We build walking aids to order, one customer at a time, and I want us to add a walking exoskeleton for people with paraplegia. It should drive their legs over level floors while they keep their balance with two forearm crutches, which we supply with it. I expect 50 a year. Each frame goes to one owner, and we have to set it to them with hand tools at delivery, without making new parts. Owners weigh up to 100 kg, stand 1.55 to 1.85 m tall and measure 350 to 410 mm across the hips. They wear their own shoes.

It has to get them up from an ordinary chair with some push from the arms, and sit them down again, so the hips must bend to at least 95° and the knees to 100°. Then half-metre steps, one every 1.5 s, started without letting go of the crutches. I want 2 hours of walking on a charge. At its widest setting the frame still has to pass an 800 mm door, crutches aside. Everything together, crutches included, must stay under 26 kg.

If the power dies, the wearer must stay standing, and a helper must be able to bend the joints without tools and seat them. That helper walks behind and needs something to hold and an emergency stop in reach. The moving links must leave a finger the 25 mm of ISO 13854. Parts should cost us no more than €15,000 a frame, and at this volume I can't carry a big tooling bill. How you make it and where you buy is up to you.

The designer's answer:

## What the wearer asks of the joints

- **Standing up.** About 100 kg lies above the knees, with its centre 0.2 m behind them: 100 × 9.81 × 0.2 / 2 = 98 N m a knee. For the tallest wearer the lever grows to about 0.25 m, or 123 N m, so the arms must then take a fifth. I set the peak at 100 N m.
- **Swinging a leg.** 16 kg of leg and 6 kg of frame, centred 0.4 m below a hip at 32°: 22 × 9.81 × 0.4 × sin 32° = 46 N m. Rated torque: 50 N m.
- **Speed.** The knee bends 60° in about 0.6 s; a smooth curve peaks at π/2 × 60 / 0.6 = 157°/s. I take 185°/s.
- **Ball of one foot.** 123 kg × 9.81 × 0.132 m = 160 N m on the ankle.
- **Shin cuff.** It pushes 110 mm below the knee: 100 / 0.11 = 910 N.

## Layout

| Choice | Taken | Alternative, and why it loses |
|---|---|---|
| Hip and knee drives | motor, gear and brake on the joint's axis, 88 mm across | 69 mm motor beside the gear, with a belt: at least 157 mm deep, in the way on a chair |
| Ankle | sprung, with stops | driven: two more drives, about 4.2 kg, bring 23.3 kg to 27.5 |
| Knee drive | same module as the hip | a smaller one: a second gear, motor and board, each bought by the hundred instead of one kind by two hundred; the cost aim decides |
| Holding without power | 1.32 N m brake on the motor shaft | brake on the joint: needs 100 N m or more |
| Leg length | telescopic | tubes cut for each owner: a wrong measurement means new parts |

The door limits the drive's length. With 460 mm between the hip pads, 170 mm are left on each side. A drive is 126 mm long and its pad 5 mm. Each link lies 22 mm inside the one above.

## One drive, four times

| | Needed, N m | Available, N m |
|---|---|---|
| Motor, 0.74 N m × 100 × 70% | 46 swinging | 52 |
| Motor at twice the current, for seconds | 98 standing up | 104 |
| Strain wave gear, size 20, 100:1 | 50 / 100 | 52 rated / 107 peak |
| Brake, 1.32 × 100 | 98; 123 for the tallest | 132 |

The 70% is an estimate, and 104 lies only 6% over 98, so the peak torque must be measured on a bench before release. 185°/s asks 3,080 rpm of a motor that makes 3,200 at 24 V. At 21 V, with the pack nearly empty, it makes at most 2,800, or 168°/s for the 157 needed, so steps must be tried in that state too. One crossed roller bearing, 45 × 70 × 10 mm, carries the limb, push and tilt together, in 10 mm of length.

Two 6 mm dowels on a 17 mm radius can take the torque alone: 100 / (2 × 0.017) = 2.9 kN each, or 2,900 / (6 × 5.9) = 82 MPa on their holes, where 7075 yields at 503. Six M4 screws clamp the bearing's inner ring through the hub's 2 mm shoulder. At 39 kN together they shear it at 39,000 / (π × 45 × 2) = 138 MPa, under half of the 290 at which 7075 yields in shear. Larger screws would raise that in step with their pull, so I stay at M4.

An arc lug on the housing runs in a groove of the output arm and meets its ends 0.7° past the controller's range. The hip moves from -21° to 108° and the knee from -1° to 112°; only this groove and the socket differ between the arms. The sleeves for tubes and rods are milled in one with housings and arms, because bolted flanges would stand in the finger gap.

A tab on each cover turns the brake's release by 16°, where it latches. A rim guards it against knocks.

## Legs that fit their owner

The knee stands at about 0.29 of body height over the floor that the shoe rests on, and the ankle's axis 94 mm over it. The thigh measures about 0.245. That asks for shanks of 356 to 443 mm and thighs of 380 to 453 mm. The travel is 355 to 455 and 370 to 490 mm, in 10 mm steps.

A 22 mm rod slides in a 28 mm tube. A dog-point screw in a row of holes carries the load, a slit collar takes out the play, and a key screw stays in its keyway while the length is set. Keyway and holes lie on the sides, near the neutral axis when the leg bends. The rod's section modulus there is 914 mm³, so 160 N m give 175 MPa in the shank, against a yield of 503. That load can return at every step, so the drilled rod needs a fatigue test as well.

The thigh shell opens to the front and the shin shell to the rear, so legs of different girth lie in them. With its sprung pin pulled, the shin cuff swings 90° forward round the tube and lets the leg in.

## Ankle and foot

A 16 mm hardened pin turns in dry bushes. The stop is a lug 26 mm from the axis: 160 / 0.026 = 6.2 kN. It has a 4 mm root radius. A spring lifts the toes, and a screw sets the forward lean from 15° to 0°.

A shod ankle stands some 94 to 104 mm over the shoe's floor. The stirrup carries the axis at 94 mm, so at most 10 mm under it. At 69 mm it would lie 25 to 35 mm too low and suit only flat, thin soles, and the shank would end 13 mm short for the tallest. At 1.55 m the shank has only 1 mm to spare: that fit must be tried on a short owner.

## Materials and processes at 50 a year

| Pieces | Material | Process, and what it asks |
|---|---|---|
| Joint housings, output arms, collars, cuff arms, ankle blocks, stirrups | 7075-T6 | milled; inner corners with cutter radii |
| Hubs, retainers | 7075-T6 | turned, then drilled |
| Motor housings, end shields | 6061-T6 | turned; each bearing seat in one chucking with its spigot |
| Leg tubes, rods | 7075-T6 | drawn tube, ground and machined |
| Thigh and shin shells, torso wings | 6061-T6 | laser-cut and rolled; each of one thickness |
| Pelvis side arms | 6061-T6 | flat bar, bent soft, then aged |
| Back plate; foot plates | 6061-T6; 7075-T6 | laser-cut, drilled in a jig |
| Covers, back case, heel cups, crutch grips | PA12 | powder printed; no moulds |
| Ankle pins, plungers | stainless steel 420 | turned, hardened |
| Straps; pads | fabric; fabric or foam | cut to length or from sheet |

Bought: gears, motors, brakes, bearings, seals, battery, gait computer, stop button, indexing plungers and crutch tips.

## Power, cables and stop

The pack holds 25.2 V × 10 Ah = 252 Wh. One 8 mm cable a leg runs from the back case to the hip drive, and a second on to the knee. The stop button on the case cuts the relays, brakes and gate drivers without software. Radio buttons in the crutch grips start the steps.

The thigh cable has a 410 mm loop and bends to about five diameters, so it is a wearing part. A break would lock the knee in mid-step, so a bending test must set after how many steps it is changed.

## Assembly and service

Hub and bearing go into the housing first, then retainer, arm and gear. The motor is closed as a unit and screwed on, followed by brake, board and cover. Tubes are bonded and pinned into the sleeves. Hips, knees and feet join from the pelvis downward, with the leg cuffs and straps; then come cables and caps, and case lid, torso wings and chest band last. Caps and case lid unscrew for service, and the pads that cover screws peel off their hook tape.

## Check against the brief

| Target | Verdict |
|---|---|
| 100 kg wearer, up from a chair and down again | to be tested both ways; the tallest must take about a fifth on the arms |
| 1.55 to 1.85 m | to be tested: the shanks and thighs needed lie within the travel, but at 1.55 m the shank has only 1 mm to spare; an owner of that height must try it, and the crutch grips at 805 mm |
| Hips 350 to 410 mm | met: 320 to 460 mm between pads |
| Set with hand tools, no new parts | met: index holes and screws set the frame, and a pin in one of thirteen holes sets each crutch; seven holes would stop the grips at 955 mm, too high for short owners, and the six above them bring the grips down to 955 - 6 × 25 = 805 mm |
| Own shoes | to be tested: the axis lies 0 to 10 mm under a shod ankle |
| Hip 95°, knee 100° | met: 108° and 112° |
| 0.5 m steps every 1.5 s | to be tested; by its joint range the shortest leg reaches 0.840 × (sin 22° + sin 21°) = 0.62 m |
| Steps started with hands on the crutches | met: buttons in the grips |
| 2 hours | to be tested: 252 Wh at an estimated 100 W give 2.5 h |
| 800 mm door | met as drawn: 722 mm at the widest; bigger brakes and deeper caps may add at most (800 - 722) / 2 = 39 mm a side |
| Under 26 kg | to be tested: estimated at 23.3 kg with crutches, to be weighed; bigger brakes, relays and deeper caps must add less than 2.7 kg |
| Stays standing without power | partly missed: met at the joints once upright, and the wearer still balances; halfway up from a chair the tallest puts 123 N m on a knee, over the gear's 107, so the arms must help. Arms can slip: the brake's 132 must grow, and the gear be checked against its maker's limit for rare overloads; the drive may get longer |
| Joints freed without tools | missed: each is released by hand, but separately, and a loaded knee would drop the wearer. Without power, a relay in each drive must short the motor's windings to slow the fall; the driver board is full, so the cap must get deeper; the sinking speed has to be tested with 100 kg |
| Handholds and stop for the helper | met: two handles on the back, stop on top of the case |
| 25 mm for fingers | to be tested; estimated at 26 mm at the knee and 28 mm at the hip; the ankle's gaps still have to be measured |
| €15,000 of parts | not costed: quotes for all parts must be added up before release; one drive module, parts shared by both sides and printed covers serve it |
| 50 a year, little tooling | met: no moulds or dies |

Two other weak spots remain. The roots of the output arm's sleeve and the stirrup's lug bend at every step and must keep their 4 mm radii; a fatigue test must show that they last. The lock that bars walking while a brake is released still needs its software, before anyone walks in the frame.

The model that follows has neither the bigger brakes nor the relays with their deeper caps yet. I can't release it for walking until peak torque, brake, gear, slowed sinking, cable, shank rod, roots and lock are proven. The trials of shank and crutches at 1.55 m hold up delivery only to short owners.

design.py (build123d, millimetres) builds the pieces and their assembly, and ends with product, the parts list, where each made piece names the folder of its shop programs. Its other words: bodies: what moves as one, the first standing still; joins: how the copies of a body hold; joints: a tree, each at 0 in the pose drawn; stops: copies that meet at the end of a range; couples: gears, screws, belts and cables; followers: pushed along until they touch; springs: their two ends; order: each copy with the way it comes from, and how far; show: about six seconds of the product at work; beside: lies by the product; carries: the load of its use; yearly: how many are made in a year; spec: the ratings, loads, sizes and flows of such a product; drives: what moves each axis; tools: tool points with their payload; balances: it walks, flies, swims or balances; harnesses: wires and cables with their ends, holds and runs, cut to length. Part 1 of 4:

FILE: design.py
"""AiLegs walking exoskeleton: four coaxial strain wave drives, telescopic legs, sprung ankles, back unit and two crutches."""
import math
from collections import defaultdict

from build123d import *


# ---- Skeleton. The wearer faces -y; side +1 is his left (+x).
SIDES = {-1: "right", 1: "left"}
HIP_X, LINK_STEP = 183, 22  # plane of the thigh tubes; each link lies one step inside the one above
THIGH, SHANK, ANKLE_H = 400, 405, 115
POSE = {-1: (-2, 2, 4), 1: (29, 41, 12)}
HIP_RANGE, KNEE_RANGE, ANKLE_RANGE = (-21, 108), (-1, 112), (-25, 15)  # from the straight leg
# Over the whole range the two links of a joint leave a finger the 25 mm of ISO 13854.
WIDTH_SET, THIGH_SET, SHANK_SET, SHIN_SET, SET_STEP = (0, 70), (-30, 90), (-50, 50), (0, 20), 10  # hand adjustments, each with a row of index holes
HIP_H = ANKLE_H + THIGH * math.cos(math.radians(POSE[-1][0])) + SHANK * math.cos(math.radians(POSE[-1][2]))
RATIO, RATED, PEAK, SPEED = 100, 50, 100, 185  # N m and degrees a second at hips and knees
WEARER_KG, THIGH_KG, CALF_KG = 100, 10, 6  # the heaviest wearer, one thigh, and one calf with its foot
CUFF_FORCE, ANKLE_MOMENT = 910, 160  # N on one cuff at the peak torque; N m on the ankle's stop, with wearer and frame on the ball of one foot
DOWEL_TIGHT = 0.02  # dowel holes are reamed so much under size
ROOT_R = 4  # where the output arm's nose and the stirrup's lug, which bend at every step, meet their plates
PITCH = {3: 0.5, 2.5: 0.45, 4: 0.7, 5: 0.8, 6: 1, 8: 1.25, 10: 1.5, 12: 1.75}
TAP_DRILL = {3: 2.5, 4: 3.3, 5: 4.2, 6: 5, 8: 6.8, 10: 8.5, 12: 10.2}


def polar(radius, *angles):
    return [(radius * math.cos(math.radians(a)), radius * math.sin(math.radians(a))) for a in angles]


def circle_of(count, radius, start=0):
    return polar(radius, *(start + 360 * k / count for k in range(count)))


def grid(us, vs):
    return [(u, v) for u in us for v in vs]


def settings(span):
    return range(span[0], span[1] + 1, SET_STEP)


# ---- Drive. z runs outward along the joint's axis from the plane of the driven link; +y points up the carrying link.
DRIVE_D, DRIVE_IN, DRIVE_OUT = 88, -18, 108
JOINT_PAD_T = 5  # keeps the drive's warmth and its edges from the wearer
ARM_FACE, ARM_FOOT, ARM_CLEAR_D, ARM_SCREW_SEAT = -8, 55, 94, -13
ARM_NECK_W, ARM_NOSE_W, ARM_ROOT = 36, 16, 62  # the root of the arm's sleeve narrows toward the housing
HUB_END = ARM_FACE + 0.25  # the hub stands off the arm, so that their screws clamp the inner ring
ARM_SCREW_D, ARM_SCREW_HOLE, ARM_SCREW_RECESS = 4, 4.5, 8  # no larger: the hub's shoulder bears their whole preload
ARM_DOWEL, ARM_DOWEL_PLAY = (6, 14), 0.03
HOUSING_FRONT, HOUSING_BACK, HOUSING_FOOT, HOUSING_BLEND = -3, 43, 45, 5
RETAINER_FRONT, RETAINER_GAP = -7.5, 0.15  # it stands off the housing, so that its screws clamp the bearing
ROLLER_ID, ROLLER_OD, ROLLER_W, ROLLER_Z = 45, 70, 10, -2  # crossed roller bearing CRBH 4510
OUT_SEAL = (50, 62, 5)  # bore, outside, width
HUB_FACE, HUB_PILOT_D, HUB_PILOT_TOP, HUB_SHOULDER_D = 10, 16, 13, 51
GEAR_D, GEAR_Z, GEAR_BACK, CUP_D, CUP_BOSS_D, CUP_BOSS_H = 70, 31.5, 39, 51, 32, 5  # CSG-20-100-2A
WAVE_BORE, WAVE_HUB_D, WAVE_FRONT, WAVE_SCREW_Z = 11, 21, 23.5, 27.5
SHAFT_FRONT, WAVE_FLAT_W, CIRCLIP_GROOVE, CIRCLIP_T = 21, 6, (10.5, 1.1), 1  # DIN 471 11
GREASE_ROOM_D, GEAR_RIB_D, GEAR_RIB_Z = 63, 55, 20
STOP_R, STOP_W, STOP_ARC, STOP_Z, STOP_GROOVE_W, STOP_GROOVE_H = 39.5, 5.6, 12, -13, 6.6, 5.5  # the housing's stop lug, so many degrees each way
MOTOR_D, MOTOR_WALL, MOTOR_FLOOR, MOTOR_BACK = 83, 42.5, 46, 70.5
O_SEAT_D, O_SEAT_H, O_CORD = 72.4, 0.8, 1  # face seal round the gear, inside the motor screws
STATOR_D, STATOR_BORE, STACK_Z, STACK_L, COIL_OD, COIL_ID, COIL_H = 69, 44, 52, 12, 65, 46, 4
ROTOR_D, ROTOR_BORE = 43, 32
BALL_BEARING, FRONT_BEARING_Z, REAR_BEARING_Z, BEARING_BOSS_D = (12, 21, 5), 46, 65, 28  # 6801
HUB_SEAT_D, SHAFT_SEAT_D = ROLLER_ID + 0.01, BALL_BEARING[0] + 0.005  # k5
ROLLER_RACE, BALL_RACE = 57, 14.9  # where the two rings of each bearing part
SHAFT_SEAL, WAVE_SPRING = (12, 18, 3), (16.5, 20.8, 1)
SHAFT_BORE, SHAFT_TAIL_D, SHAFT_END, SHAFT_FLAT = 6, 10, 90, 0.7
SHIELD_FRONT, SHIELD_BACK, LEAD_HOLE_D, SMALL_LEAD_HOLE_D = 69, 74, 8, 5
GROMMET_ROOM_D, GROMMET_SUNK, GROMMET_RELIEF_H = 10, 1, 3  # the larger grommet lies under the brake's rim
BRAKE_D, BRAKE_H, BRAKE_GRIP, BRAKE_LEAD_ANGLE = 56, 14.5, 7.5, 219
RELEASE_Z, RELEASE_RING, RELEASE_LUG_R, RELEASE_STEM = 77.7, (54, 5), 34.5, 6.6  # the brake's release ring has a lug for each side of the body
RELEASE_LUGS, RELEASE_SWING = {-1: 12, 1: 168}, 16  # turned so far, it latches with the brake open
RELEASE_MAGNET, RELEASE_MAGNET_AT = (4, 8), polar(31.5, RELEASE_LUGS[-1])[0]  # it stands under its Hall sensor only while the release is shut
TAB_R, TAB_W, TAB_Z = 48.3, 10, (55, 83)
GUARD_R, GUARD_WALL, GUARD_PLAY = 48.6, 1.8, 0.6  # the rim round the tab's way
COVER_LAND_ANGLE, COVER_LAND, COVER_LAND_SCREWS = {-1: 150, 1: 130}, (9, 29, 1.5), (-9, 9)  # a raised land with two bright screws
RING_MAGNET, RING_FACE = (10.02, 14, 2), 89.7  # three linear Hall sensors read its axial field, 100 mT, five periods a turn
ROD_MAGNET, MAGNET_FACE = (3, 2), 90.3  # the ring's ten poles leave no field on the axis, where the joint is read
ENCODER_ROD_D, ENCODER_ROD_Z, MAGNET_SEAT = 5, 3, (3.1, 1.5)
ROD_BUSH = (ENCODER_ROD_D + 0.12, SHAFT_BORE + 0.04, 5)  # centres the rod's tip; pressed in, it keeps 0.08 of play
BOARD_D, BOARD_T, BOARD_Z, BOARD_HOLE_D, NOTCH_R, NOTCH_W, NOTCH_ANGLE = 76, 1.6, 92, 3.2, 23, 17, 234
BUS_MOUTH_R, PHASE_MOUTH, BRAKE_MOUTH, THERMISTOR_MOUTH = 23, (6, -22), (-21.2, -11.5), (-14.8, -10)  # sockets on the board
BRIDGE_LEGS = {"U": (24.5, -4.5), "V": (4.5, -18.6), "W": (-0.6, -29.4)}  # two switches and a shunt each
THERMAL_PAD, THERMAL_PAD_SHIFT = (15, 4.5, 1.5), (0.8, 0.55)  # from the middle of a bridge leg
SINK_D, SINK_PLAY, SINK_GAP, SINK_SCREWS = 70.6, 0.3, 2, polar(31.5, 264, 293)  # the heat sink stands on the end shield and reaches over the brake
SINK_STEP = -6.5  # the release's lug and magnet swing under the sink so far
SINK_OUTLINE = [(-8, -36), (-8, -22), (-3, -15), (7.5, -15), (16.5, -6), (17.5, -1), (36, -1), (36, -11), (24, -11), (16.3, -16), (16.3, -36)]
CAP_SPACER, SPACER_AF, SPACER_STUD = 11, 5.5, 4.5  # the latch of a bus plug stands 10.3 over the board
COVER_BORE, COVER_SCREW_Z, PORT_Z, PORT_ANGLES = 83.4, 58, 97.8, (30, 150)
PORT_W, PORT_IN, PORT_OUT = 17, 40.5, 44.5
CAP_ROUND, CAP_RECESS_D, CAP_RECESS_H, CAP_BADGE_D, CAP_DIMPLE = 6, 72, 1.4, 54, (4, 0.8)
CABLE_D, BOOT_NECK_D, BOOT_LIP_D, BOOT_D, BOOT_L = 8, 10, 11.5, 14, 20
CAP_INSIDE = BOARD_Z + BOARD_T + CAP_SPACER
ARM_SCREWS, ARM_DOWELS = polar(18, 67.5, 112.5, 157.5, 247.5, 292.5, 337.5), circle_of(2, 17, 22.5)
CUP_SCREWS, GEAR_SCREWS = circle_of(8, 12), circle_of(16, 31)
RETAINER_SCREWS, MOTOR_SCREW_R = circle_of(6, 39), 38.5
SHIELD_SCREWS = circle_of(2, MOTOR_SCREW_R, 90)  # they close the motor before it goes onto the gear
BRAKE_SCREWS, BOARD_SCREWS, COVER_SCREW_ANGLES = circle_of(3, 24.5, 30), circle_of(3, 32, 90), (90, 210, 330)
PHASE_LEAD, THERMISTOR_LEAD = polar(31.5, 242, 224)
STOP_SPOT = (0, STOP_R)
MOTOR_CLOCK = {"hip": 210, "knee": 90}  # turns the cable ports to their places, on the left leg

# ---- Leg links. Lengths run down the link from its upper axis.
TUBE_D, TUBE_WALL, ROD_D, ROD_BORE, ROD_PLAY, SEAT_PLAY = 28, 3, 22, 12, 0.2, 0.1
GROUND_D = TUBE_D - 0.1  # the tubes before they are painted
GUIDE_D, GUIDE_L, GUIDE_TIGHT = 24, 20, 0.1  # bush in the shank tube's mouth; pressed in, it closes to 0.05 round the anodised rod
SOCKET_L, SOCKET_FLOOR = 44, 3  # the sleeves of housings and arms, from their foot
SOCKET_SLEEVE = {TUBE_D: (35, 32), ROD_D: (32, 27)}  # outside at the root and at the mouth
SOCKET_BORE = {TUBE_D: TUBE_D + SEAT_PLAY, ROD_D: ROD_D}
SOCKET_BAND, SOCKET_PIN_Z, PIN_D = 22, 16, 5
PIN_L = {"Socket pin": 6, "Long socket pin": 10}  # all are pressed in flush
PIN_HOLE_D = PIN_D - DOWEL_TIGHT
THIGH_TUBE_TOP, THIGH_COLLAR, THIGH_CUFF = 165, 185, 297
THIGH_TUBE_L = THIGH - HOUSING_FOOT - SOCKET_FLOOR - THIGH_TUBE_TOP
LINK_TOP = ARM_FOOT + SOCKET_FLOOR
THIGH_ROD_L = THIGH_TUBE_TOP + THIGH_TUBE_L + THIGH_SET[0] - LINK_TOP - 2
SHANK_TUBE_END, SHIN_CUFF, SHANK_COLLAR, SHANK_ROD_L = 290, 120, 171, 282
SHANK_TUBE_L = SHANK_TUBE_END - LINK_TOP
SLIT_W, TUBE_SLIT_W, TUBE_SLIT_L = 2, 3, 90
COLLAR_D, COLLAR_H, COLLAR_LUG_W, COLLAR_LUG, COLLAR_SCREW_Y, COLLAR_SEAT = 38, 20, 22, 27, 20.5, 5
KEYWAY_W, KEYWAY_FLOOR, DOG_D, DOG_L, KEY_HOLE_D = 5.6, 8.8, 5.5, 4.25, 8.2  # ISO 4028 M8
SCREW_BOSS, SCREW_BOSS_W, KEY_SCREW_L, CUFF_SCREW_L, SHORT_DOG = 24, 15, 14, 12, 2.25
INDEX_BOSS, INDEX_HOLE_D, KEY_PLAY = 21.5, 5.7, 0.2
INDEX_TURNS = (4, 9)  # that free a setting, and that take the screw out
SHIN_SLEEVE_D, SHIN_SLEEVE_TOP, SHIN_SLEEVE_L, SHIN_RING_D = 34, ARM_FOOT + SOCKET_L, 61.8, 41  # the shin cuff turns and slides on a black sleeve
LATCH_BOSS, LATCH_BOSS_W, LATCH_THREAD = 28, 19, (12, 10.5)
LATCH_PIN_D, LATCH_HOLE_D, LATCH_TIP, LATCH_STROKE = 8, 8.1, 11.3, 7  # the sprung pin goes 5.7 deep through sleeve and tube
CUFF_RING_D, CUFF_ARM_T, THIGH_ARM_H = 36, 12, 28
KNOB_D, KNOB_H, KNOB_HUB_H = 25, 8, 7
WIDTH_KNOB = (40, 13, 22, 16)  # across, high, hub and stud

# ---- Cuffs, on the left leg, seen from above with the tube at the origin. Paths are (x, y, radius) along the middle of the sheet.
STRAP_T, SHELL_T, PAD_T, TAPE_T = 3, 3, 8, 2
THIGH_INNER, THIGH_OUTER, THIGH_FRONT, THIGH_BACK, THIGH_R = -173, -28, -77, 66, 60
THIGH_STRAP_W, THIGH_SHELL_H, THIGH_SHELL_SCREWS = 74, 64, (-93, -108)
THIGH_SHELL_T, THIGH_SHELL_R, THIGH_SHELL_BEND, THIGH_SHELL_TAIL = 5, 48, 55, 12  # it bears the strap's pull, and opens to the front, so a thigh of any width lies in it
THIGH_PAD_H, THIGH_PAD_TAIL, THIGH_PAD_R, THIGH_PAD_END = 72, 32, 30, -14  # it covers the shell's edges, and runs on beside the tube
UPPER_STRAP_AT, UPPER_STRAP_W, UPPER_STRAP_SLANT, UPPER_STRAP_R, UPPER_STRAP_BACK = 135, 76, 17, 19, 85
INNER_PAD_T, INNER_PAD_TOP, INNER_PAD_H = 5, 158, 180
THIGH_TAPE_W, KEEPER_X, KEEPER_W, KEEPER_H = 70, -98, 15, 86
SHIN_X, SHIN_FRONT, SHIN_PAD_END, SHIN_PAD_H = -83, -69, -12, 92
SHIN_SHELL_T, SHIN_SHELL_H, SHIN_R, SHIN_BEND, SHIN_TAIL = 4, 84, 34, 55, 16  # it opens to the rear, so a calf of any width lies in it
SHIN_RING_H, SHIN_ARM_H, SHIN_ARM_FRONT, SHIN_ARM_END = 41, 22, -84, -52
SHIN_RISE = (SHIN_RING_H - SHIN_ARM_H) / 2
SHIN_SWING = 90  # with its knob pulled the cuff swings forward and lets the leg in
THIGH_DOGS = (-6, 6)  # two dog points take the thigh cuff's twist; heights over the middle of its ring
SHIN_PLATE_T, SHIN_PLATE_H, SHIN_PLATE_X, SHIN_PLATE_SCREWS = 8, 50, (-22, -56, -124), (-34, -46)  # tip, shoulder, end
SHIN_SLOTS, SHIN_SLOT = grid((SHIN_X - 26, SHIN_X + 22), (-16, 16)), (18, 4.5)
ROCKER_W, ROCKER_H, ROCKER_T = 36, 48, 5
SADDLE_T, SADDLE_LIP, SADDLE_PLAY, SADDLE_SCREWS = 13, (2.5, 4), 0.2, grid((-12, 12), (-18, 18))  # its lips lie over the plate's edges
ROCKER_SLOT = (18.6, 6.6)  # sets the shell 6 mm to either side
CALF_BACK, CALF_R, CALF_STRAP_W, CALF_DROP = 45, 42, 50, 14
LOOP_WIRE, LOOP_INSIDE, LOOP_PLATE_T = 4, (52, 14), 2  # the calf strap's steel loop
RIVET_HOLE, RIVET_WASHER = 4.2, (4.3, 12, 1)  # ISO 7093

# ---- Ankle and foot, about the ankle's axis, on the left leg.
ANKLE_W, ANKLE_FRONT, ANKLE_BACK, ANKLE_SHOULDER, ANKLE_TOP, ANKLE_FLOOR = 28, -14, 38, 31, 52, 13
LUG_R, LUG_W, LUG_FLAT, LUG_CROWN, LUG_END, LUG_PLAY = 26, 14, -15, 7, 5, 0.5  # the stirrup's lug behind the axis; its ends in degrees over the level
POCKET_CHAMFER = 2.5  # the mouth of the lug's pocket clears its root
LIMIT_X, LIMIT_FACE, LIMIT_L, LIMIT_BALL = -5, 21, 16, (7.2, 8.5, 1.5)  # the screw under the lug sets the forward lean from 15 to 0 degrees
LIMIT_TILT = LUG_FLAT - ANKLE_RANGE[1] / 2
BARREL_Y, BARREL_W, BARREL_TOP = 24.5, 18, 107  # for the toe-lift spring
PLUNGER_D, PLUNGER_L, ADJUSTER_L, ADJUSTER_THREAD = 10, 26, 12, 19
NOSE_TRAVEL = (3, 21.5)  # of the plunger over the ankle's axis
SPRING_OD, SPRING_WIRE, SPRING_COILS, SPRING_FREE, SPRING_FITTED = 9.8, 1.7, 20, 68, 60  # 2 to 2.7 N m hold a limp foot level
ANKLE_PIN_D, PIN_HEAD_D, PIN_HEAD_H, CLIP_GROOVE_D, CLIP_GROOVE_W, PIN_TAIL = 16, 20, 2, 12, 1.35, 4  # DIN 6799 12
BUSH_D, BUSH_L, BUSH_FLANGE_D, BUSH_FLANGE_T, ANKLE_END_PLAY = 18, 11, 24, 1, 0.2  # ISO 3547, one in each side of the block
SOLE_T, PLATE_T, FOOT_X, HEEL_Y, TOE_Y, HEEL_R, TOE_R = 10, 8, -86, 78, -190, 53, 58
PLATE_Z = SOLE_T - ANKLE_H
STIRRUP_T, STIRRUP_HALF, STIRRUP_EYE_R, STIRRUP_ROOT_R, TONGUE_T, TONGUE_END = 13, 36, 16, 10.5, 8, -121
STIRRUP_OUT = -ANKLE_W / 2 - BUSH_FLANGE_T
STIRRUP_IN = STIRRUP_OUT - STIRRUP_T
STIRRUP_SCREWS, CUP_FLOOR_SCREWS = grid((-24, 24), (-25, 25)), [(-36, -4), (36, -4), (0, 58)]
HEEL_CUP_H, HEEL_CUP_FLOOR, HEEL_CUP_FRONT, HEEL_CUP_FLARE = 72, 3, -48, (1.5, 10)  # 100 mm inside; it ends 48 mm in front of the ankle's axis
ANKLE_STRAP_W, ANKLE_STRAP_REACH, ANKLE_STRAP_R, ANKLE_STRAP_LEAN, ANKLE_RIVET = 38, 60, 40, 35, (-30, 57)  # it lies over the instep
TOE_STRAP_Y, TOE_STRAP_W, TOE_STRAP_H, TOE_STRAP_R, TOE_STRAP_SCREWS = -112, 45, 62, 40, (-36, 36)
FOOT_PLATE_TAPS = CUP_FLOOR_SCREWS + grid(TOE_STRAP_SCREWS, (TOE_STRAP_Y,))

# ---- Pelvis and back, about the middle of the hip axis.
POST_X, PELVIS_Z = HIP_X + LINK_STEP, 118
BLOCK_D, BLOCK_H, BLOCK_W, BLOCK_L, BLOCK_SEAT, BLOCK_SCREWS = 40, 48, 28, 76, 7.5, grid((40, 68), (-11, 11))
POST_L = PELVIS_Z + BLOCK_H / 2 - HOUSING_FOOT - SOCKET_FLOOR
BAR_T, BAR_H, BAR_R, BAR_START, BAR_END, BAR_STOP_X = 15, 40, 45, 30, 2, 12
BACK_Y, BACK_T, BACK_TOP, BACK_WINDOW = 148, 5, 400, (110, 120)  # rear face of the back plate
BEAM_L, BEAM_H, BEAM_T, BEAM_PLAY, BEAM_KNOB_X = 270, 62, 25, 0.3, 98
GIB_SCREWS = grid((124,), (-13, 13))  # they press the side arm flat against the hip's torque
CLIP_Y, CLIP_REACH, CLIP_T, CLIP_W, CLIP_TILT = 100, 10, 1.2, 10, 25  # cable clip on the side arm
BEAM_SCREWS = grid((-120, -45, 45, 120), (-25.5, 25.5))
BAR_PATH = [(POST_X - BAR_T / 2, BAR_START, 0), (POST_X - BAR_T / 2, BACK_Y + BAR_T / 2, BAR_R), (BAR_END, BACK_Y + BAR_T / 2, 0)]
CUSHION_W, CUSHION_H, CUSHION_T = 136, 290, 20
WING_X, WING_FRONT, WING_ROOT, WING_R, WING_Z, WING_H, WING_PAD_T = 174, 0, 80, 55, 250, 180, 10
WING_SCREWS, WING_SPARE_HOLES, WING_SPARE_TAPS = (grid((x,), (-70, 0, 70)) for x in (108, 92, 76))  # the spare rows set a wing 16 mm out, or 16 or 32 mm in
WING_PAD_ROOT = CUSHION_W / 2 + WING_SCREWS[0][0] - WING_SPARE_TAPS[0][0]
BAND_Z, BAND_W, BAND_FRONT, BAND_R, BAND_RIVET_Y, BAND_TAB_W = 218, 104, -112, 95, 32, 88
PANEL_W, PANEL_H, PANEL_T, CHEST_PAD_W, CHEST_PAD_H, CHEST_PAD_Z = 266, 100, 2, 254, 130, 207
HANDLE_D, HANDLE_X, HANDLE_Z, HANDLE_SPAN, HANDLE_REACH, HANDLE_R = 14, 123, 262, 204, 105, 35

# ---- Back case. z runs backward from the back plate, y upward
CASE_Z, CASE_W, CASE_H, CASE_DEPTH, CASE_R, CASE_WALL, LID_H, LID_ROUND = 274, 196, 240, 62, 16, 3, 18, 12
CASE_SCREWS, LID_SCREWS = grid((-68, 68), (-32, 106)), grid((-89, 89), (-108, 40, 108))
BATTERY, BATTERY_Y, BATTERY_PAD = (154, 74, 46), -78, (110, 50, 6)
MAIN_BOARD, MAIN_BOARD_Y, CARD_Z = (124, 72), 8, 11
MAIN_BOARD_SCREWS = grid((-57, 57), (-31, 31))
MAIN_SOCKETS = {"battery": (0, -24.5, 90), "switch": (-44, 28), "stop": (44, 29), "charger": (13, -5), "computer": (-27, 30)}
COMPUTER, COMPUTER_AT, COMPUTER_SCREWS = (85, 56, 1.4), (-14, 80), grid((-39, 19), (-24.5, 24.5))
COMPUTER_MOUTH = (-20, -23, 9)  # its keyed, latching socket for supply and data
GLAND_Y, GLAND_Z, STOP_BUTTON_AT, SWITCH_AT, JACK_AT = 8, 17, (52, 40), (-50, 44), (-22, 48)

# ---- Crutch. z runs up the tube from the tip, the handle points to -y.
CRUTCH_POSE = {-1: (-821, -100, 25, 0, 0), 1: (556, -382, -16.8, -16, 4)}  # tip x, y; lean sideways and forward; the hole that the pin is in
TIP_D, TIP_H, TIP_FLOOR, TIP_ROUND, TIP_BORE = 44, 62, 18, 5, 21
LOWER_D, UPPER_D, CRUTCH_WALL, LOWER_L, UPPER_START = 22, 25, 1.5, 740, 525
GRIP_Z, CRUTCH_BEND_Z, CRUTCH_BEND, CRUTCH_BEND_R, FOREARM_L = 1030, 1090, 14, 100, 138
GRIP_SLEEVE_D, GRIP_SLEEVE, GRIP_D, GRIP_L, GRIP_END_D, GRIP_RISE = 35, (-95, 32), 31, 135, 44, 10
GRIP_BLEND = 8  # of the handle into its sleeve, under the wearer's hand
BUTTON_BODY, BUTTON_CAP = (28, 22), (23, 5)
BUTTON_SCREW_AT, BUTTON_SCREW_L = 8, 5  # under the grip; it frees the button for a new cell
ARM_CUFF_D, ARM_CUFF_H, ARM_CUFF_T, ARM_CUFF_GAP, ARM_CUFF_SOCKET, ARM_CUFF_TILT = 100, 36, 4, 26, (33, 50), 8
LENGTH_HOLES, LENGTH_PIN_D = [570 + 25 * k for k in range(13)], 6  # in the highest, the lower tube ends 17 mm under the grip's rivet
LENGTH_PIN_Z, CRUTCH_COLLAR = LENGTH_HOLES[3], (31, 32, 8)

# ---- Features
WAYS = {"+X": (1, 0, 0), "-X": (-1, 0, 0), "+Y": (0, 1, 0), "-Y": (0, -1, 0), "+Z": (0, 0, 1), "-Z": (0, 0, -1)}
UP, DOWN = (Align.CENTER, Align.CENTER, Align.MIN), (Align.CENTER, Align.CENTER, Align.MAX)
CENTRE = [(0, 0)]


def on(face, level, spots=CENTRE):
    """Places on the face that looks along `face` at that level; spots give the other two coordinates."""
    k = "XYZ".index(face[1])
    return [Plane((*p[:k], level, *p[k:]), x_dir=(0, 1, 0) if k == 0 else (1, 0, 0), z_dir=WAYS[face]).location for p in spots]


def around(radius, z, angles):
    """Places on a cylinder about z, looking outward."""
    return [Rot(0, 0, a) * on("+X", radius, [(0, z)])[0] for a in angles]


def drill(places, d, depth, sink=0):
    """Flat-bottomed or through holes, with a 90 degree countersink or lead-in of diameter `sink`."""
    with Locations(*places):
        Cylinder(d / 2, depth, align=DOWN, mode=Mode.SUBTRACT)
        if sink:
            Cone(d / 2, sink / 2, (sink - d) / 2, align=DOWN, mode=Mode.SUBTRACT)


def tap(places, d, depth):
    """Blind threads; the core hole goes two pitches deeper."""
    drill(places, d, depth)
    drill(places, TAP_DRILL[d], depth + 2 * PITCH[d])


def disc(d, z0, z1, spots=CENTRE, mode=Mode.ADD):
    with Locations(*on("+Z", z0, spots)):
        Cylinder(d / 2, z1 - z0, align=UP, mode=mode)


def block(xs, ys, zs, mode=Mode.ADD):
    with Locations((sum(xs) / 2, sum(ys) / 2, sum(zs) / 2)):
        Box(*(abs(b - a) for a, b in (xs, ys, zs)), mode=mode)


def steps(start, *lands, lead=(0, 0)):
    """A turned contour of (diameter, z) from lands (diameter, to z). lead: the chamfer at each end, negative in a bore."""
    points = []
    for d, end in lands:
        points += [(d, start), (d, end)]
        start = end
    (d0, z0), (d1, z1) = points[0], points[-1]
    first = [(d0 - 2 * lead[0], z0), (d0, z0 + abs(lead[0]))] if lead[0] else [points[0]]
    last = [(d1, z1 - abs(lead[1])), (d1 - 2 * lead[1], z1)] if lead[1] else [points[-1]]
    return first + points[1:-1] + last


def turn(outside, inside=None):
    """Revolves the wall between two contours about z."""
    inside = inside or [(0, outside[0][1]), (0, outside[-1][1])]
    with BuildSketch(Plane.XZ) as wall:
        Polygon(*[(d / 2, z) for d, z in outside + inside[::-1]], align=None)
    revolve(wall.sketch, Axis.Z)


def corners_near(sketch, *spots):
    return [sketch.vertices().sort_by_distance((*p, 0))[0] for p in spots]


def bends(path):
    """For each corner of a path: where its arc starts and ends, the ways in and out, its radius and its angle (left is +)."""
    found = []
    for a, b, c in zip(path, path[1:], path[2:]):
        corner = Vector(*b[:2])
        u, v = (corner - Vector(*a[:2])).normalized(), (Vector(*c[:2]) - corner).normalized()
        angle = math.atan2(u.cross(v).Z, u.dot(v))
        reach = b[2] * math.tan(abs(angle) / 2)
        found.append((corner - u * reach, corner + v * reach, u, v, b[2], math.degrees(angle)))
    return found


def left_of(way):
    return Vector(-way.Y, way.X)


def beside(path, by):
    """The path that runs `by` to the left of this one."""
    turns = bends(path)
    first, last = Vector(*path[0][:2]) + left_of(turns[0][2]) * by, Vector(*path[-1][:2]) + left_of(turns[-1][3]) * by
    middle = [(Vector(*p[:2]) + left_of(u + v) * (by / (1 + u.dot(v))), r - by * math.copysign(1, angle)) for p, (_, _, u, v, r, angle) in zip(path[1:], turns)]
    return [(p.X, p.Y, r) for p, r in [(first, 0), *middle, (last, 0)]]


def curl(x, y, heading, radius, angle, tail):
    """The end of a path: from (x, y) it turns by `angle` and runs out straight."""
    reach = radius * math.tan(math.radians(abs(angle) / 2))
    (dx, dy), (ex, ey) = polar(reach, heading)[0], polar(reach + tail, heading + angle)[0]
    return [(x + dx, y + dy, radius), (x + dx + ex, y + dy + ey, 0)]


def trail(path):
    """The lines and arcs of a path."""
    edges, here = [], Vector(*path[0][:2])
    for start, end, way, *_ in bends(path):
        edges += [Edge.make_line(here, start), Edge.make_tangent_arc(start, way, end)]
        here = end
    return edges + [Edge.make_line(here, path[-1][:2])]


def strip(path, thickness):
    """The section of a sheet that is bent along a path."""
    a, b = beside(path, thickness / 2), beside(path, -thickness / 2)
    return Face(Wire([*trail(b), Edge.make_line(b[-1][:2], a[-1][:2]), *trail(a[::-1]), Edge.make_line(a[0][:2], b[0][:2])]))


def band(path, thickness, width, corner=0):
    """A bent strap, shell or pad, centred on z = 0, with the corners of its two ends rounded."""
    with BuildPart() as p:
        extrude(strip(path, thickness), width / 2, both=True)
        if corner:
            fillet([p.edges().sort_by_distance((*end[:2], z))[0] for end in (path[0], path[-1]) for z in (-width / 2, width / 2)], corner)
    return p.part


# ---- Drive
def stop_arc(width, low=0, high=0):
    """The stop lug's outline, or that of its way between two angles."""
    SlotArc(Edge.make_three_point_arc(*polar(STOP_R, 90 + low - STOP_ARC, 90 + (low + high) / 2, 90 + high + STOP_ARC)), width)


def socket_sleeve(size, start):
    """The outside of the sleeve that takes a leg tube or rod; z runs along the link from the sleeve's foot."""
    root, mouth = SOCKET_SLEEVE[size]
    with BuildPart() as p:
        turn([(root, start), (root, SOCKET_BAND), (mouth, SOCKET_L)])
    return p.part


def socket_pin_place(foot, size):
    """On the side that looks away from the wearer."""
    x, y, z = (foot * Pos(0, 0, SOCKET_PIN_Z)).position
    return Pos(x, y, z + SOCKET_SLEEVE[size][0] / 2)


def socket_seat(foot, size):
    drill([foot * Pos(0, 0, SOCKET_L)], SOCKET_BORE[size], SOCKET_L - SOCKET_FLOOR, sink=SOCKET_BORE[size] + 1)
    drill([socket_pin_place(foot, size)], PIN_HOLE_D, SOCKET_SLEEVE[size][0] / 2)


HOUSING_SOCKET, ARM_SOCKET = on("+Y", HOUSING_FOOT, [(0, LINK_STEP)]) + on("-Y", -ARM_FOOT)


def make_joint_housing():
    with BuildPart() as p:
        disc(DRIVE_D, HOUSING_FRONT, HOUSING_BACK + HOUSING_BLEND)
        add(HOUSING_SOCKET * socket_sleeve(TUBE_D, -2 * HOUSING_BLEND))
        fillet(p.edges().filter_by(GeomType.BSPLINE), HOUSING_BLEND)
        split(bisect_by=Plane.XY.offset(HOUSING_BACK), keep=Keep.BOTTOM)
        with BuildSketch(Plane.XY.offset(STOP_Z)):
            stop_arc(STOP_W)
        extrude(amount=HOUSING_FRONT - STOP_Z, dir=(0, 0, 1))
        front, back = on("-Z", HOUSING_FRONT), on("+Z", HOUSING_BACK)
        drill(front, ROLLER_OD, ROLLER_Z + ROLLER_W - HOUSING_FRONT, sink=ROLLER_OD + 0.6)
        drill(front, GREASE_ROOM_D, GEAR_RIB_Z - HOUSING_FRONT)
        drill(back, MOTOR_D, HOUSING_BACK - GEAR_BACK, sink=MOTOR_D + 1.4)
        drill(back, GEAR_D, HOUSING_BACK - GEAR_Z)
        drill(on("+Z", GEAR_BACK), O_SEAT_D, O_SEAT_H)
        drill(back, GEAR_RIB_D, HOUSING_BACK - GEAR_RIB_Z)
        tap(on("-Z", HOUSING_FRONT, RETAINER_SCREWS), 3, 6.5)
        tap(on("+Z", GEAR_Z, GEAR_SCREWS), 3, 7.5)
        tap(on("+Z", GEAR_BACK, circle_of(6, MOTOR_SCREW_R, 30)), 3, 6.5)
        socket_seat(HOUSING_SOCKET, TUBE_D)
    return p.part


RETAINER = (steps(RETAINER_FRONT, (DRIVE_D, HOUSING_FRONT - RETAINER_GAP), (ROLLER_OD - 0.04, ROLLER_Z), lead=(0.4, 0.3)),
            steps(RETAINER_FRONT, (OUT_SEAL[1], ROLLER_Z), lead=(-0.5, 0)))


def make_bearing_retainer():
    with BuildPart() as p:
        turn(*RETAINER)
        drill(on("-Z", RETAINER_FRONT, RETAINER_SCREWS), 3.4, 5, sink=6.8)
        with BuildSketch(Plane.XY.offset(RETAINER_FRONT)):
            stop_arc(STOP_GROOVE_W)
        extrude(amount=5, dir=(0, 0, 1), mode=Mode.SUBTRACT)
    return p.part


HUB = steps(HUB_END, (ROLLER_ID - 0.08, ROLLER_Z), (HUB_SEAT_D, ROLLER_Z + ROLLER_W), (HUB_SHOULDER_D, HUB_FACE), (HUB_PILOT_D - 0.02, HUB_PILOT_TOP), lead=(0.5, 0.5))


def make_output_hub():
    with BuildPart() as p:
        turn(HUB)
        tap(on("-Z", HUB_END, ARM_SCREWS), ARM_SCREW_D, 8.5)
        drill(on("-Z", HUB_END, ARM_DOWELS), ARM_DOWEL[0] - DOWEL_TIGHT, ARM_DOWEL[1] / 2)
        tap(on("+Z", HUB_FACE, CUP_SCREWS), 5, 10.3)
        drill(on("+Z", HUB_PILOT_TOP), ENCODER_ROD_D + 0.03, HUB_PILOT_TOP - ENCODER_ROD_Z + 0.5)
    return p.part


def output_arm(joint_range, sense, size):
    """The stop lug meets the ends of the arc groove 0.7 degrees past the controller's range. sense: the way the lug runs as the joint flexes."""
    low, high = sorted(sense * angle for angle in joint_range)
    with BuildPart() as p:
        with BuildSketch(Plane.XY.offset(DRIVE_IN)) as s:
            Circle(DRIVE_D / 2)
            Rectangle(ARM_NECK_W, ARM_ROOT, align=(Align.CENTER, Align.MAX))
            fillet(corners_near(s, *polar(DRIVE_D / 2, -66, -114)), 8.5)
        extrude(amount=ARM_FACE - DRIVE_IN)
        with BuildPart() as root:  # the sleeve's root: half round, with a wedge for a nose
            block((-DRIVE_D, DRIVE_D), (-DRIVE_D, 0), (DRIVE_IN, ARM_FACE))
            with BuildSketch(Plane.XY.offset(ARM_FACE)) as s:
                with Locations((0, -ARM_CLEAR_D / 2)):
                    Trapezoid(ARM_NOSE_W + 2 * ARM_NECK_W, ARM_NECK_W, 45, align=(Align.CENTER, Align.MAX))
                fillet(s.vertices(), ROOT_R)
            extrude(amount=ARM_NECK_W)
            fillet(root.edges(Select.LAST).group_by(Axis.Z)[0], ROOT_R)
            with BuildSketch(Plane.XZ):
                Circle(ARM_NECK_W / 2)
                Rectangle(ARM_NECK_W, ARM_NECK_W / 2, align=(Align.CENTER, Align.MAX))
            extrude(amount=ARM_ROOT, mode=Mode.INTERSECT)
        add(ARM_SOCKET * socket_sleeve(size, ARM_ROOT - ARM_FOOT))
        turn(steps(ARM_FACE, (OUT_SEAL[0], ROLLER_Z), lead=(0, 0.5)), steps(ARM_FACE, (ROLLER_ID, ROLLER_Z)))
        with BuildSketch(Plane.XY.offset(ARM_FACE)):
            stop_arc(STOP_GROOVE_W, low, high)
        extrude(amount=STOP_GROOVE_H, dir=(0, 0, -1), mode=Mode.SUBTRACT)
        drill(on("-Z", DRIVE_IN, ARM_SCREWS), ARM_SCREW_HOLE, ARM_FACE - DRIVE_IN)
        drill(on("-Z", DRIVE_IN, ARM_SCREWS), ARM_SCREW_RECESS, ARM_SCREW_SEAT - DRIVE_IN)
        drill(on("+Z", ARM_FACE, ARM_DOWELS), ARM_DOWEL[0] + ARM_DOWEL_PLAY, ARM_DOWEL[1] / 2 + 0.5, sink=ARM_DOWEL[0] + 0.8)
        socket_seat(ARM_SOCKET, size)
    return p.part


def make_left_hip_output_arm():
    return output_arm(HIP_RANGE, 1, ROD_D)


def make_right_hip_output_arm():
    return output_arm(HIP_RANGE, -1, ROD_D)


def make_left_knee_output_arm():
    return output_arm(KNEE_RANGE, -1, TUBE_D)


def make_right_knee_output_arm():
    return output_arm(KNEE_RANGE, 1, TUBE_D)


def make_joint_pad():
    with BuildPart() as p:
        disc(DRIVE_D, 0, JOINT_PAD_T)
    return p.part


BOSS_TOP = FRONT_BEARING_Z + BALL_BEARING[2]
MOTOR_HOUSING = (steps(GEAR_BACK, (MOTOR_D - 0.04, MOTOR_BACK), lead=(0.3, 0.3)),
                 steps(GEAR_BACK, (GEAR_D - 1, MOTOR_WALL), (SHAFT_SEAL[1], FRONT_BEARING_Z), (BALL_BEARING[1], BOSS_TOP), (STATOR_D - 2, STACK_Z), (STATOR_D + 0.04, MOTOR_BACK), lead=(0, -0.4)))


def land_screws(side, radius):
    return [place for z in COVER_LAND_SCREWS for place in around(radius, COVER_SCREW_Z + z, [COVER_LAND_ANGLE[side]])]


MOTOR_TAPS = around(MOTOR_D / 2, COVER_SCREW_Z, COVER_SCREW_ANGLES) + [place for side in SIDES for place in land_screws(side, MOTOR_D / 2)]


def make_motor_housing():
    with BuildPart() as p:
        turn(*MOTOR_HOUSING)
        with BuildSketch(Plane.XY.offset(MOTOR_FLOOR + 1)):  # room for the coil ends
            Circle(STATOR_D / 2 - 1)
            Circle(BEARING_BOSS_D / 2, mode=Mode.SUBTRACT)
        extrude(amount=BOSS_TOP - MOTOR_FLOOR - 1, mode=Mode.SUBTRACT)
        drill(on("+Z", MOTOR_BACK, circle_of(6, MOTOR_SCREW_R)), 3.4, MOTOR_BACK - GEAR_BACK)
        tap(on("+Z", MOTOR_BACK, SHIELD_SCREWS), 3, 6)
        drill(on("+Z", MOTOR_BACK, [PHASE_LEAD]), GROMMET_ROOM_D, GROMMET_RELIEF_H)
        drill(MOTOR_TAPS, 3, 9)
    return p.part


SHIELD = (steps(REAR_BEARING_Z, (BEARING_BOSS_D, SHIELD_FRONT), (STATOR_D, MOTOR_BACK), (MOTOR_D - 0.4, SHIELD_BACK), lead=(0.3, 0.3)),
          steps(REAR_BEARING_Z, (BALL_BEARING[1] + 0.02, REAR_BEARING_Z + BALL_BEARING[2] + WAVE_SPRING[2]), (16, SHIELD_BACK), lead=(-0.4, 0)))


def make_end_shield():
    with BuildPart() as p:
        turn(*SHIELD)
        drill(on("+Z", SHIELD_BACK, circle_of(6, MOTOR_SCREW_R) + SHIELD_SCREWS), 3.4, 5)
        drill(on("+Z", SHIELD_BACK, BRAKE_SCREWS + BOARD_SCREWS + SINK_SCREWS), 3, 5)
        drill(on("+Z", SHIELD_BACK, [PHASE_LEAD]), LEAD_HOLE_D, 5)
        drill(on("+Z", SHIELD_BACK, [PHASE_LEAD]), GROMMET_ROOM_D, GROMMET_SUNK)
        drill(on("+Z", SHIELD_BACK, [THERMISTOR_LEAD]), SMALL_LEAD_HOLE_D, 5)
    return p.part


SINK_TOP, SINK_SHELF = BOARD_Z - SINK_GAP, SHIELD_BACK + BRAKE_H + SINK_PLAY
THERMAL_PAD_SPOTS = [(x + THERMAL_PAD_SHIFT[0], y + THERMAL_PAD_SHIFT[1]) for x, y in BRIDGE_LEGS.values()]


def make_driver_heat_sink():
    """It leads the bridge's heat into the end shield, and so into the drive's metal body."""
    with BuildPart() as p:
        with BuildSketch(Plane.XY.offset(SHIELD_BACK)) as s:
            Polygon(*SINK_OUTLINE[::-1], align=None)
            fillet(corners_near(s, *SINK_OUTLINE[3:5], *SINK_OUTLINE[8:10]), 5.5)
            Circle(SINK_D / 2, mode=Mode.INTERSECT)
        extrude(amount=SINK_TOP - SHIELD_BACK, dir=(0, 0, 1))
        disc(BRAKE_D + 2 * SINK_PLAY, SHIELD_BACK, SINK_SHELF, mode=Mode.SUBTRACT)
        block((0, SINK_D / 2), (SINK_STEP, 0), (SHIELD_BACK, SINK_SHELF), Mode.SUBTRACT)
        drill(on("+Z", SINK_TOP, SINK_SCREWS), 3.4, SINK_TOP - SHIELD_BACK, sink=6.8)
    return p.part


def make_thermal_pad():
    """Soft silicone gap filler of 5 W/(m K); switches and shunt squeeze it by 30 %."""
    return slab(*THERMAL_PAD, 0.5)


WAVE_SEAT_D, CIRCLIP_Z = WAVE_BORE - 0.03, WAVE_FRONT - CIRCLIP_GROOVE[1]
SHAFT = steps(SHAFT_FRONT, (WAVE_SEAT_D, CIRCLIP_Z), (CIRCLIP_GROOVE[0], WAVE_FRONT), (WAVE_SEAT_D, GEAR_BACK), (SHAFT_SEAT_D, BOSS_TOP), (14, STACK_Z),
              (ROTOR_BORE - 0.04, STACK_Z + STACK_L), (14, REAR_BEARING_Z), (SHAFT_SEAT_D, SHIELD_BACK + 1), (SHAFT_TAIL_D - 0.02, SHAFT_END), lead=(0.3, 0.3))
WAVE_FLAT = (WAVE_BORE / 2 - SHAFT_FLAT, WAVE_SCREW_Z - WAVE_FLAT_W / 2, WAVE_SCREW_Z + WAVE_FLAT_W / 2)  # height over the axis, from, to
BRAKE_FLAT = (SHAFT_TAIL_D / 2 - SHAFT_FLAT, SHIELD_BACK + 2, SHAFT_END)


def make_rotor_shaft():
    with BuildPart() as p:
        turn(SHAFT, steps(SHAFT_FRONT, (SHAFT_BORE, SHAFT_END)))
        for height, start, end in (WAVE_FLAT, BRAKE_FLAT):
            block((height, height + 2), (-5, 5), (start, end), Mode.SUBTRACT)
    return p.part


ENCODER_ROD_L = MAGNET_FACE - ROD_MAGNET[1] + MAGNET_SEAT[1] - ENCODER_ROD_Z
ENCODER_ROD = steps(0, (ENCODER_ROD_D, ENCODER_ROD_L), lead=(0, 0.3))


def make_encoder_rod():
    with BuildPart() as p:
        turn(ENCODER_ROD)
        drill(on("+Z", ENCODER_ROD_L), *MAGNET_SEAT)
    return p.part


def socket_pegs(mouth_r, angles):
    """Holes for the pegs of Micro-Fit 43045-1200 sockets that face outward."""
    drill([Rot(0, 0, a) * place for a in angles for place in on("+Z", BOARD_T, grid((mouth_r - 4.6,), (-5.35, 5.35)))], 3, BOARD_T)


def make_driver_board():
    """Its top, with the chips, faces the motor; so its x runs against the drive's."""
    with BuildPart() as p:
        with BuildSketch():
            Circle(BOARD_D / 2)
            with PolarLocations(NOTCH_R + NOTCH_W, 1, 180 - NOTCH_ANGLE):
                RectangleRounded(2 * NOTCH_W, NOTCH_W, 3, mode=Mode.SUBTRACT)
        extrude(amount=BOARD_T)
        drill(on("+Z", BOARD_T, BOARD_SCREWS), BOARD_HOLE_D, BOARD_T)
        socket_pegs(BUS_MOUTH_R, PORT_ANGLES)
    return p.part


def cable_ports(z0, z1):
    """Flat pads in the wall, with the seat of a cable boot on the seam between cover and cap."""
    with Locations(*around((PORT_IN + PORT_OUT) / 2, (z0 + z1) / 2, PORT_ANGLES)):
        Box(PORT_W, z1 - z0, PORT_OUT - PORT_IN)
    drill(around(PORT_OUT, PORT_Z, PORT_ANGLES), BOOT_NECK_D, 5)


def tab_way(side, more, inside):
    """The sector of the cover that the release tab sweeps, with `more` all round, from a radius out to the guard's."""
    spread = RELEASE_SWING + 2 * math.degrees((TAB_W / 2 + more) / (DRIVE_D / 2))
    with BuildPart() as p:
        with BuildSketch(Plane.XZ):
            with Locations((inside, sum(TAB_Z) / 2)):
                Rectangle(GUARD_R - inside, TAB_Z[1] - TAB_Z[0] + 2 * more, align=(Align.MIN, Align.CENTER))
        revolve(axis=Axis.Z, revolution_arc=spread)
        fillet(p.edges().sort_by(SortBy.LENGTH)[:4], 2 + more)
    return Rot(0, 0, RELEASE_LUGS[side] - (side * RELEASE_SWING + spread) / 2) * p.part


def drive_cover(side):
    width, length, height = COVER_LAND
    with BuildPart() as p:
        turn(steps(HOUSING_BACK, (DRIVE_D, PORT_Z), lead=(0.4, 0)), steps(HOUSING_BACK, (COVER_BORE, PORT_Z), lead=(-0.5, 0)))
        add(tab_way(side, GUARD_PLAY + GUARD_WALL, DRIVE_D / 2 - 1))
        add(tab_way(side, GUARD_PLAY, DRIVE_D / 2), mode=Mode.SUBTRACT)
        with BuildSketch(around(MOTOR_D / 2, COVER_SCREW_Z, [COVER_LAND_ANGLE[side]])[0]):
            SlotOverall(length, width, rotation=90)
        extrude(amount=(DRIVE_D - MOTOR_D) / 2 + height)
        drill(land_screws(side, DRIVE_D / 2 + height), 3.4, 5)
        cable_ports(PORT_Z - PORT_W / 2, PORT_Z)
        with Locations(*around(MOTOR_D / 2, COVER_SCREW_Z, COVER_SCREW_ANGLES)):  # lands that bear on the motor housing
            Cylinder(4, 1, align=UP)
        drill(around(DRIVE_D / 2, COVER_SCREW_Z, COVER_SCREW_ANGLES), 3.4, 4)
        drill(around(DRIVE_D / 2, COVER_SCREW_Z, COVER_SCREW_ANGLES), 6.5, 0.5)
        with Locations(*around(COVER_BORE / 2, RELEASE_Z, [RELEASE_LUGS[side] - side * RELEASE_SWING * k / 2 for k in range(3)])):  # the release tab's slot
            Box(RELEASE_STEM + 0.2, RELEASE_STEM + 0.8, 8, mode=Mode.SUBTRACT)
    return p.part

def make_left_drive_cover():
    return drive_cover(1)


def make_right_drive_cover():
    return drive_cover(-1)


TAB_SCREW = around(TAB_R, RELEASE_Z, [0])


def make_brake_release_tab():
    """A helper's fingertip slides it along inside its guard, and the joint can be moved without power."""
    with BuildPart() as p:
        with BuildSketch(Plane.YZ):
            with Locations((0, sum(TAB_Z) / 2)):
                RectangleRounded(TAB_W, TAB_Z[1] - TAB_Z[0], 3)
        extrude(amount=TAB_R)
        fillet(p.edges().group_by(Axis.X)[-1], 1)
        disc(DRIVE_D + 0.6, *TAB_Z, mode=Mode.SUBTRACT)
        with Locations(*TAB_SCREW):
            Box(RELEASE_STEM, RELEASE_STEM, TAB_R - RELEASE_LUG_R, align=DOWN)
        drill(TAB_SCREW, 3.4, TAB_R - RELEASE_LUG_R, sink=6.72)
    return p.part


def make_drive_cap():
    with BuildPart() as p:
        disc(DRIVE_D, PORT_Z, DRIVE_OUT)
        fillet(p.edges().sort_by(Axis.Z)[-1], CAP_ROUND)
        disc(COVER_BORE, PORT_Z, CAP_INSIDE, mode=Mode.SUBTRACT)
        cable_ports(PORT_Z, CAP_INSIDE + 0.7)
        drill(on("+Z", DRIVE_OUT), CAP_RECESS_D, CAP_RECESS_H)
        turn(steps(DRIVE_OUT - CAP_RECESS_H, (CAP_BADGE_D, DRIVE_OUT), lead=(0, 1)))
        drill(on("+Z", DRIVE_OUT), *CAP_DIMPLE)
        drill(on("+Z", DRIVE_OUT, BOARD_SCREWS), 3.4, 4)
    return p.part


# ---- Leg links
# Tubes and rods stand on the end that is bonded and pinned into its socket.
PIN_AT = SOCKET_PIN_Z - SOCKET_FLOOR
THIGH_KEY_AT, THIGH_CUFF_AT = (THIGH_TUBE_TOP + THIGH_TUBE_L - at for at in (THIGH_COLLAR, THIGH_CUFF))
SHANK_KEY_AT, SHIN_CUFF_AT = SHANK_COLLAR - LINK_TOP, SHIN_CUFF - LINK_TOP
THIGH_KEYWAY = [THIGH_COLLAR - LINK_TOP + v for v in THIGH_SET]
SHANK_KEYWAY = [SHANK - ANKLE_FLOOR - SHANK_COLLAR + v for v in SHANK_SET]


def tube_walls(length, bushed=False):
    bore = TUBE_D - 2 * TUBE_WALL
    lands = [(bore, length - GUIDE_L), (GUIDE_D, length)] if bushed else [(bore, length)]
    return steps(0, (GROUND_D, length), lead=(0.5, 0.5)), steps(0, *lands, lead=(0, -0.5))


THIGH_TUBE, SHANK_TUBE, HIP_POST = tube_walls(THIGH_TUBE_L), tube_walls(SHANK_TUBE_L, bushed=True), tube_walls(POST_L)
GUIDE_BUSH = steps(0, (GUIDE_D + GUIDE_TIGHT, GUIDE_L), lead=(0, 0.4)), steps(0, (ROD_D, GUIDE_L))


def outer_tube(walls, key_at=None):
    turn(*walls)
    drill(on("+X", TUBE_D / 2, [(0, PIN_AT)]), PIN_D + 0.1, TUBE_D)
    if key_at:
        drill(on("+X", TUBE_D / 2, [(0, key_at)]), KEY_HOLE_D, TUBE_D)
        with BuildSketch(Plane.XZ) as slit:  # lets the collar squeeze the tube onto the rod
            with Locations((0, key_at)):
                SlotCenterToCenter(TUBE_SLIT_L, TUBE_SLIT_W, rotation=90)
        extrude(slit.sketch, TUBE_D, dir=(0, 1, 0), mode=Mode.SUBTRACT)


def make_thigh_tube():
    with BuildPart() as p:
        outer_tube(THIGH_TUBE, THIGH_KEY_AT)
        drill(on("+X", TUBE_D / 2, [(0, THIGH_CUFF_AT + z) for z in THIGH_DOGS]), KEYWAY_W, TUBE_D)
    return p.part


def make_shank_tube():
    with BuildPart() as p:
        outer_tube(SHANK_TUBE, SHANK_KEY_AT)
        drill(on("+X", TUBE_D / 2, [(0, SHIN_CUFF_AT + z) for z in settings(SHIN_SET)]), LATCH_HOLE_D, TUBE_D)
    return p.part


SHIN_SLEEVE = steps(0, (SHIN_SLEEVE_D - ROD_PLAY, SHIN_SLEEVE_L), lead=(0.5, 0.5)), steps(0, (TUBE_D + SEAT_PLAY, SHIN_SLEEVE_L), lead=(-0.5, -0.5))
LATCH_HOLES = on("+X", SHIN_SLEEVE_D / 2, [(0, SHIN_CUFF - SHIN_SLEEVE_TOP + z) for z in settings(SHIN_SET)])


def make_shin_cuff_sleeve():
    """Only its upper end is bonded; lower down the tube's slit must be free to close."""
    with BuildPart() as p:
        turn(*SHIN_SLEEVE)
        drill(LATCH_HOLES, LATCH_HOLE_D, SHIN_SLEEVE_D / 2)
    return p.part


def make_shank_guide_bush():
    with BuildPart() as p:
        turn(*GUIDE_BUSH)
    return p.part


def make_hip_post():
    with BuildPart() as p:
        outer_tube(HIP_POST)
        drill(on("-Y", -TUBE_D / 2, [(0, POST_L - BLOCK_H / 2)]), PIN_D + 0.1, TUBE_D / 2)
    return p.part


def rod_walls(length):
    return steps(0, (ROD_D - ROD_PLAY, length), lead=(1, 1)), steps(0, (ROD_BORE, length))


def rod(length, keyway, pin_face):
    """The ends of the keyway are the stops of the length adjustment; the index holes lie across from it."""
    with BuildPart() as p:
        turn(*rod_walls(length))
        drill(on("-X", -ROD_D / 2, grid((0,), settings(keyway))), INDEX_HOLE_D, ROD_D / 2)
        drill(on(pin_face, ROD_D / 2, [(0, PIN_AT)]), PIN_D + 0.1, ROD_D)
        with BuildSketch(Plane.YZ.offset(KEYWAY_FLOOR)):
            with Locations((0, sum(keyway) / 2)):
                SlotCenterToCenter(keyway[1] - keyway[0], KEYWAY_W, rotation=90)
        extrude(amount=ROD_D / 2, mode=Mode.SUBTRACT)
    return p.part


def make_thigh_rod():
    return rod(THIGH_ROD_L, THIGH_KEYWAY, "+X")


def make_shank_rod():
    return rod(SHANK_ROD_L, SHANK_KEYWAY, "+Y")


def tube_seat(height, bore=TUBE_D + SEAT_PLAY):
    """The bore of a piece that sits on a leg tube, with a lead-in at each end."""
    for face, z in (("+Z", height / 2), ("-Z", -height / 2)):
        drill(on(face, z), bore, height, sink=bore + 1)


def bossed_ring(d, flank, boss=SCREW_BOSS, width=SCREW_BOSS_W):
    """The outline of a sleeve on a leg tube, with a boss for dog-point screws or a plunger."""
    with BuildSketch() as s:
        Circle(d / 2)
        Polygon(*polar(d / 2, flank, -flank), (boss, -width / 2), (boss, width / 2), align=None)
    return s.sketch


def make_lock_collar():
    outline = bossed_ring(COLLAR_D, 42)
    with BuildPart() as p:
        with BuildSketch() as s:
            add(outline)
            Polygon(*polar(COLLAR_D / 2, 222, 138), (-INDEX_BOSS, SCREW_BOSS_W / 2), (-INDEX_BOSS, -SCREW_BOSS_W / 2), align=None)
            Rectangle(COLLAR_LUG_W, COLLAR_LUG, align=(Align.CENTER, Align.MIN))
            fillet(corners_near(s, *polar(COLLAR_D / 2, 55, 125)), 5.5)
            fillet(s.vertices().group_by(Axis.Y)[-1], 2)
        extrude(amount=COLLAR_H / 2, both=True)
        tube_seat(COLLAR_H)
        screw = [(COLLAR_SCREW_Y, 0)]
        drill(on("+X", COLLAR_D / 2, screw), 9.5, COLLAR_D / 2 - COLLAR_SEAT)
        drill(on("+X", COLLAR_SEAT, screw), 5.5, COLLAR_SEAT)
        drill(on("+X", 0, screw), 5, COLLAR_D / 2)
        drill(on("+X", SCREW_BOSS), 8, SCREW_BOSS)
        drill(on("-X", -INDEX_BOSS), 8, INDEX_BOSS)
        block((-SLIT_W / 2, SLIT_W / 2), (0, COLLAR_LUG), (-COLLAR_H, COLLAR_H), Mode.SUBTRACT)
    return p.part


# ---- Cuffs and straps. The straps are of loop-faced webbing, closed by a hook tape under the outer end, which holds 8 N a cm2.
# The thigh straps lap by 220 mm or more: let out by 75 mm, all 100 cm2 of their tapes still hold.
# The calf strap turns back through a steel loop, which halves the pull on its tape.
LAP = STRAP_T + TAPE_T
THIGH_LAP = [(THIGH_INNER - LAP, THIGH_FRONT - LAP, THIGH_R + LAP), (THIGH_INNER - LAP, THIGH_BACK - THIGH_R, 0)]
THIGH_TAPE_PATH = beside([(THIGH_OUTER - THIGH_R, THIGH_FRONT - LAP, 0), *THIGH_LAP], -LAP / 2)
KEEPER_PATH = [(-1, LAP, 0), (-KEEPER_H / 2, LAP, 4), (-KEEPER_H / 2, -LAP, 4), (KEEPER_H / 2, -LAP, 4), (KEEPER_H / 2, LAP, 4), (1, LAP, 0)]
LOWER_STRAP_PATH = [*curl(THIGH_OUTER - THIGH_R, THIGH_FRONT, 0, THIGH_R - LAP, 80, 2)[::-1], (THIGH_INNER, THIGH_FRONT, THIGH_R), (THIGH_INNER, THIGH_BACK, THIGH_R),
                    (THIGH_OUTER, THIGH_BACK, THIGH_R), (THIGH_OUTER, THIGH_FRONT - LAP, THIGH_R), *THIGH_LAP]
UPPER_STRAP_PATH = [*curl(-69, THIGH_FRONT, 0, THIGH_R - LAP, 52, 45)[::-1], (THIGH_INNER, THIGH_FRONT, THIGH_R), (THIGH_INNER, UPPER_STRAP_BACK, THIGH_R),
                    (-42, UPPER_STRAP_BACK, THIGH_R), (26, 0, UPPER_STRAP_R), (-40, THIGH_FRONT - LAP, THIGH_R), *THIGH_LAP]
INNER_PAD_PATH = beside([(THIGH_INNER + THIGH_R + 6, THIGH_FRONT, 0), (THIGH_INNER, THIGH_FRONT, THIGH_R), (THIGH_INNER, 0, 0)], -(STRAP_T + INNER_PAD_T) / 2)
THIGH_ARM_Y, THIGH_SHELL_Y = THIGH_BACK + (STRAP_T + CUFF_ARM_T) / 2, THIGH_BACK - (STRAP_T + THIGH_SHELL_T) / 2
THIGH_SCREWS = on("-Y", THIGH_SHELL_Y - THIGH_SHELL_T / 2, grid(THIGH_SHELL_SCREWS, (0,)))


def thigh_flank(side, tail):
    """The thigh shell's path from the edge of its flat to one end; side +1 is the tube's."""
    return curl((THIGH_OUTER if side > 0 else THIGH_INNER) - side * THIGH_R, THIGH_SHELL_Y, 90 - 90 * side, THIGH_SHELL_R, -side * THIGH_SHELL_BEND, tail)
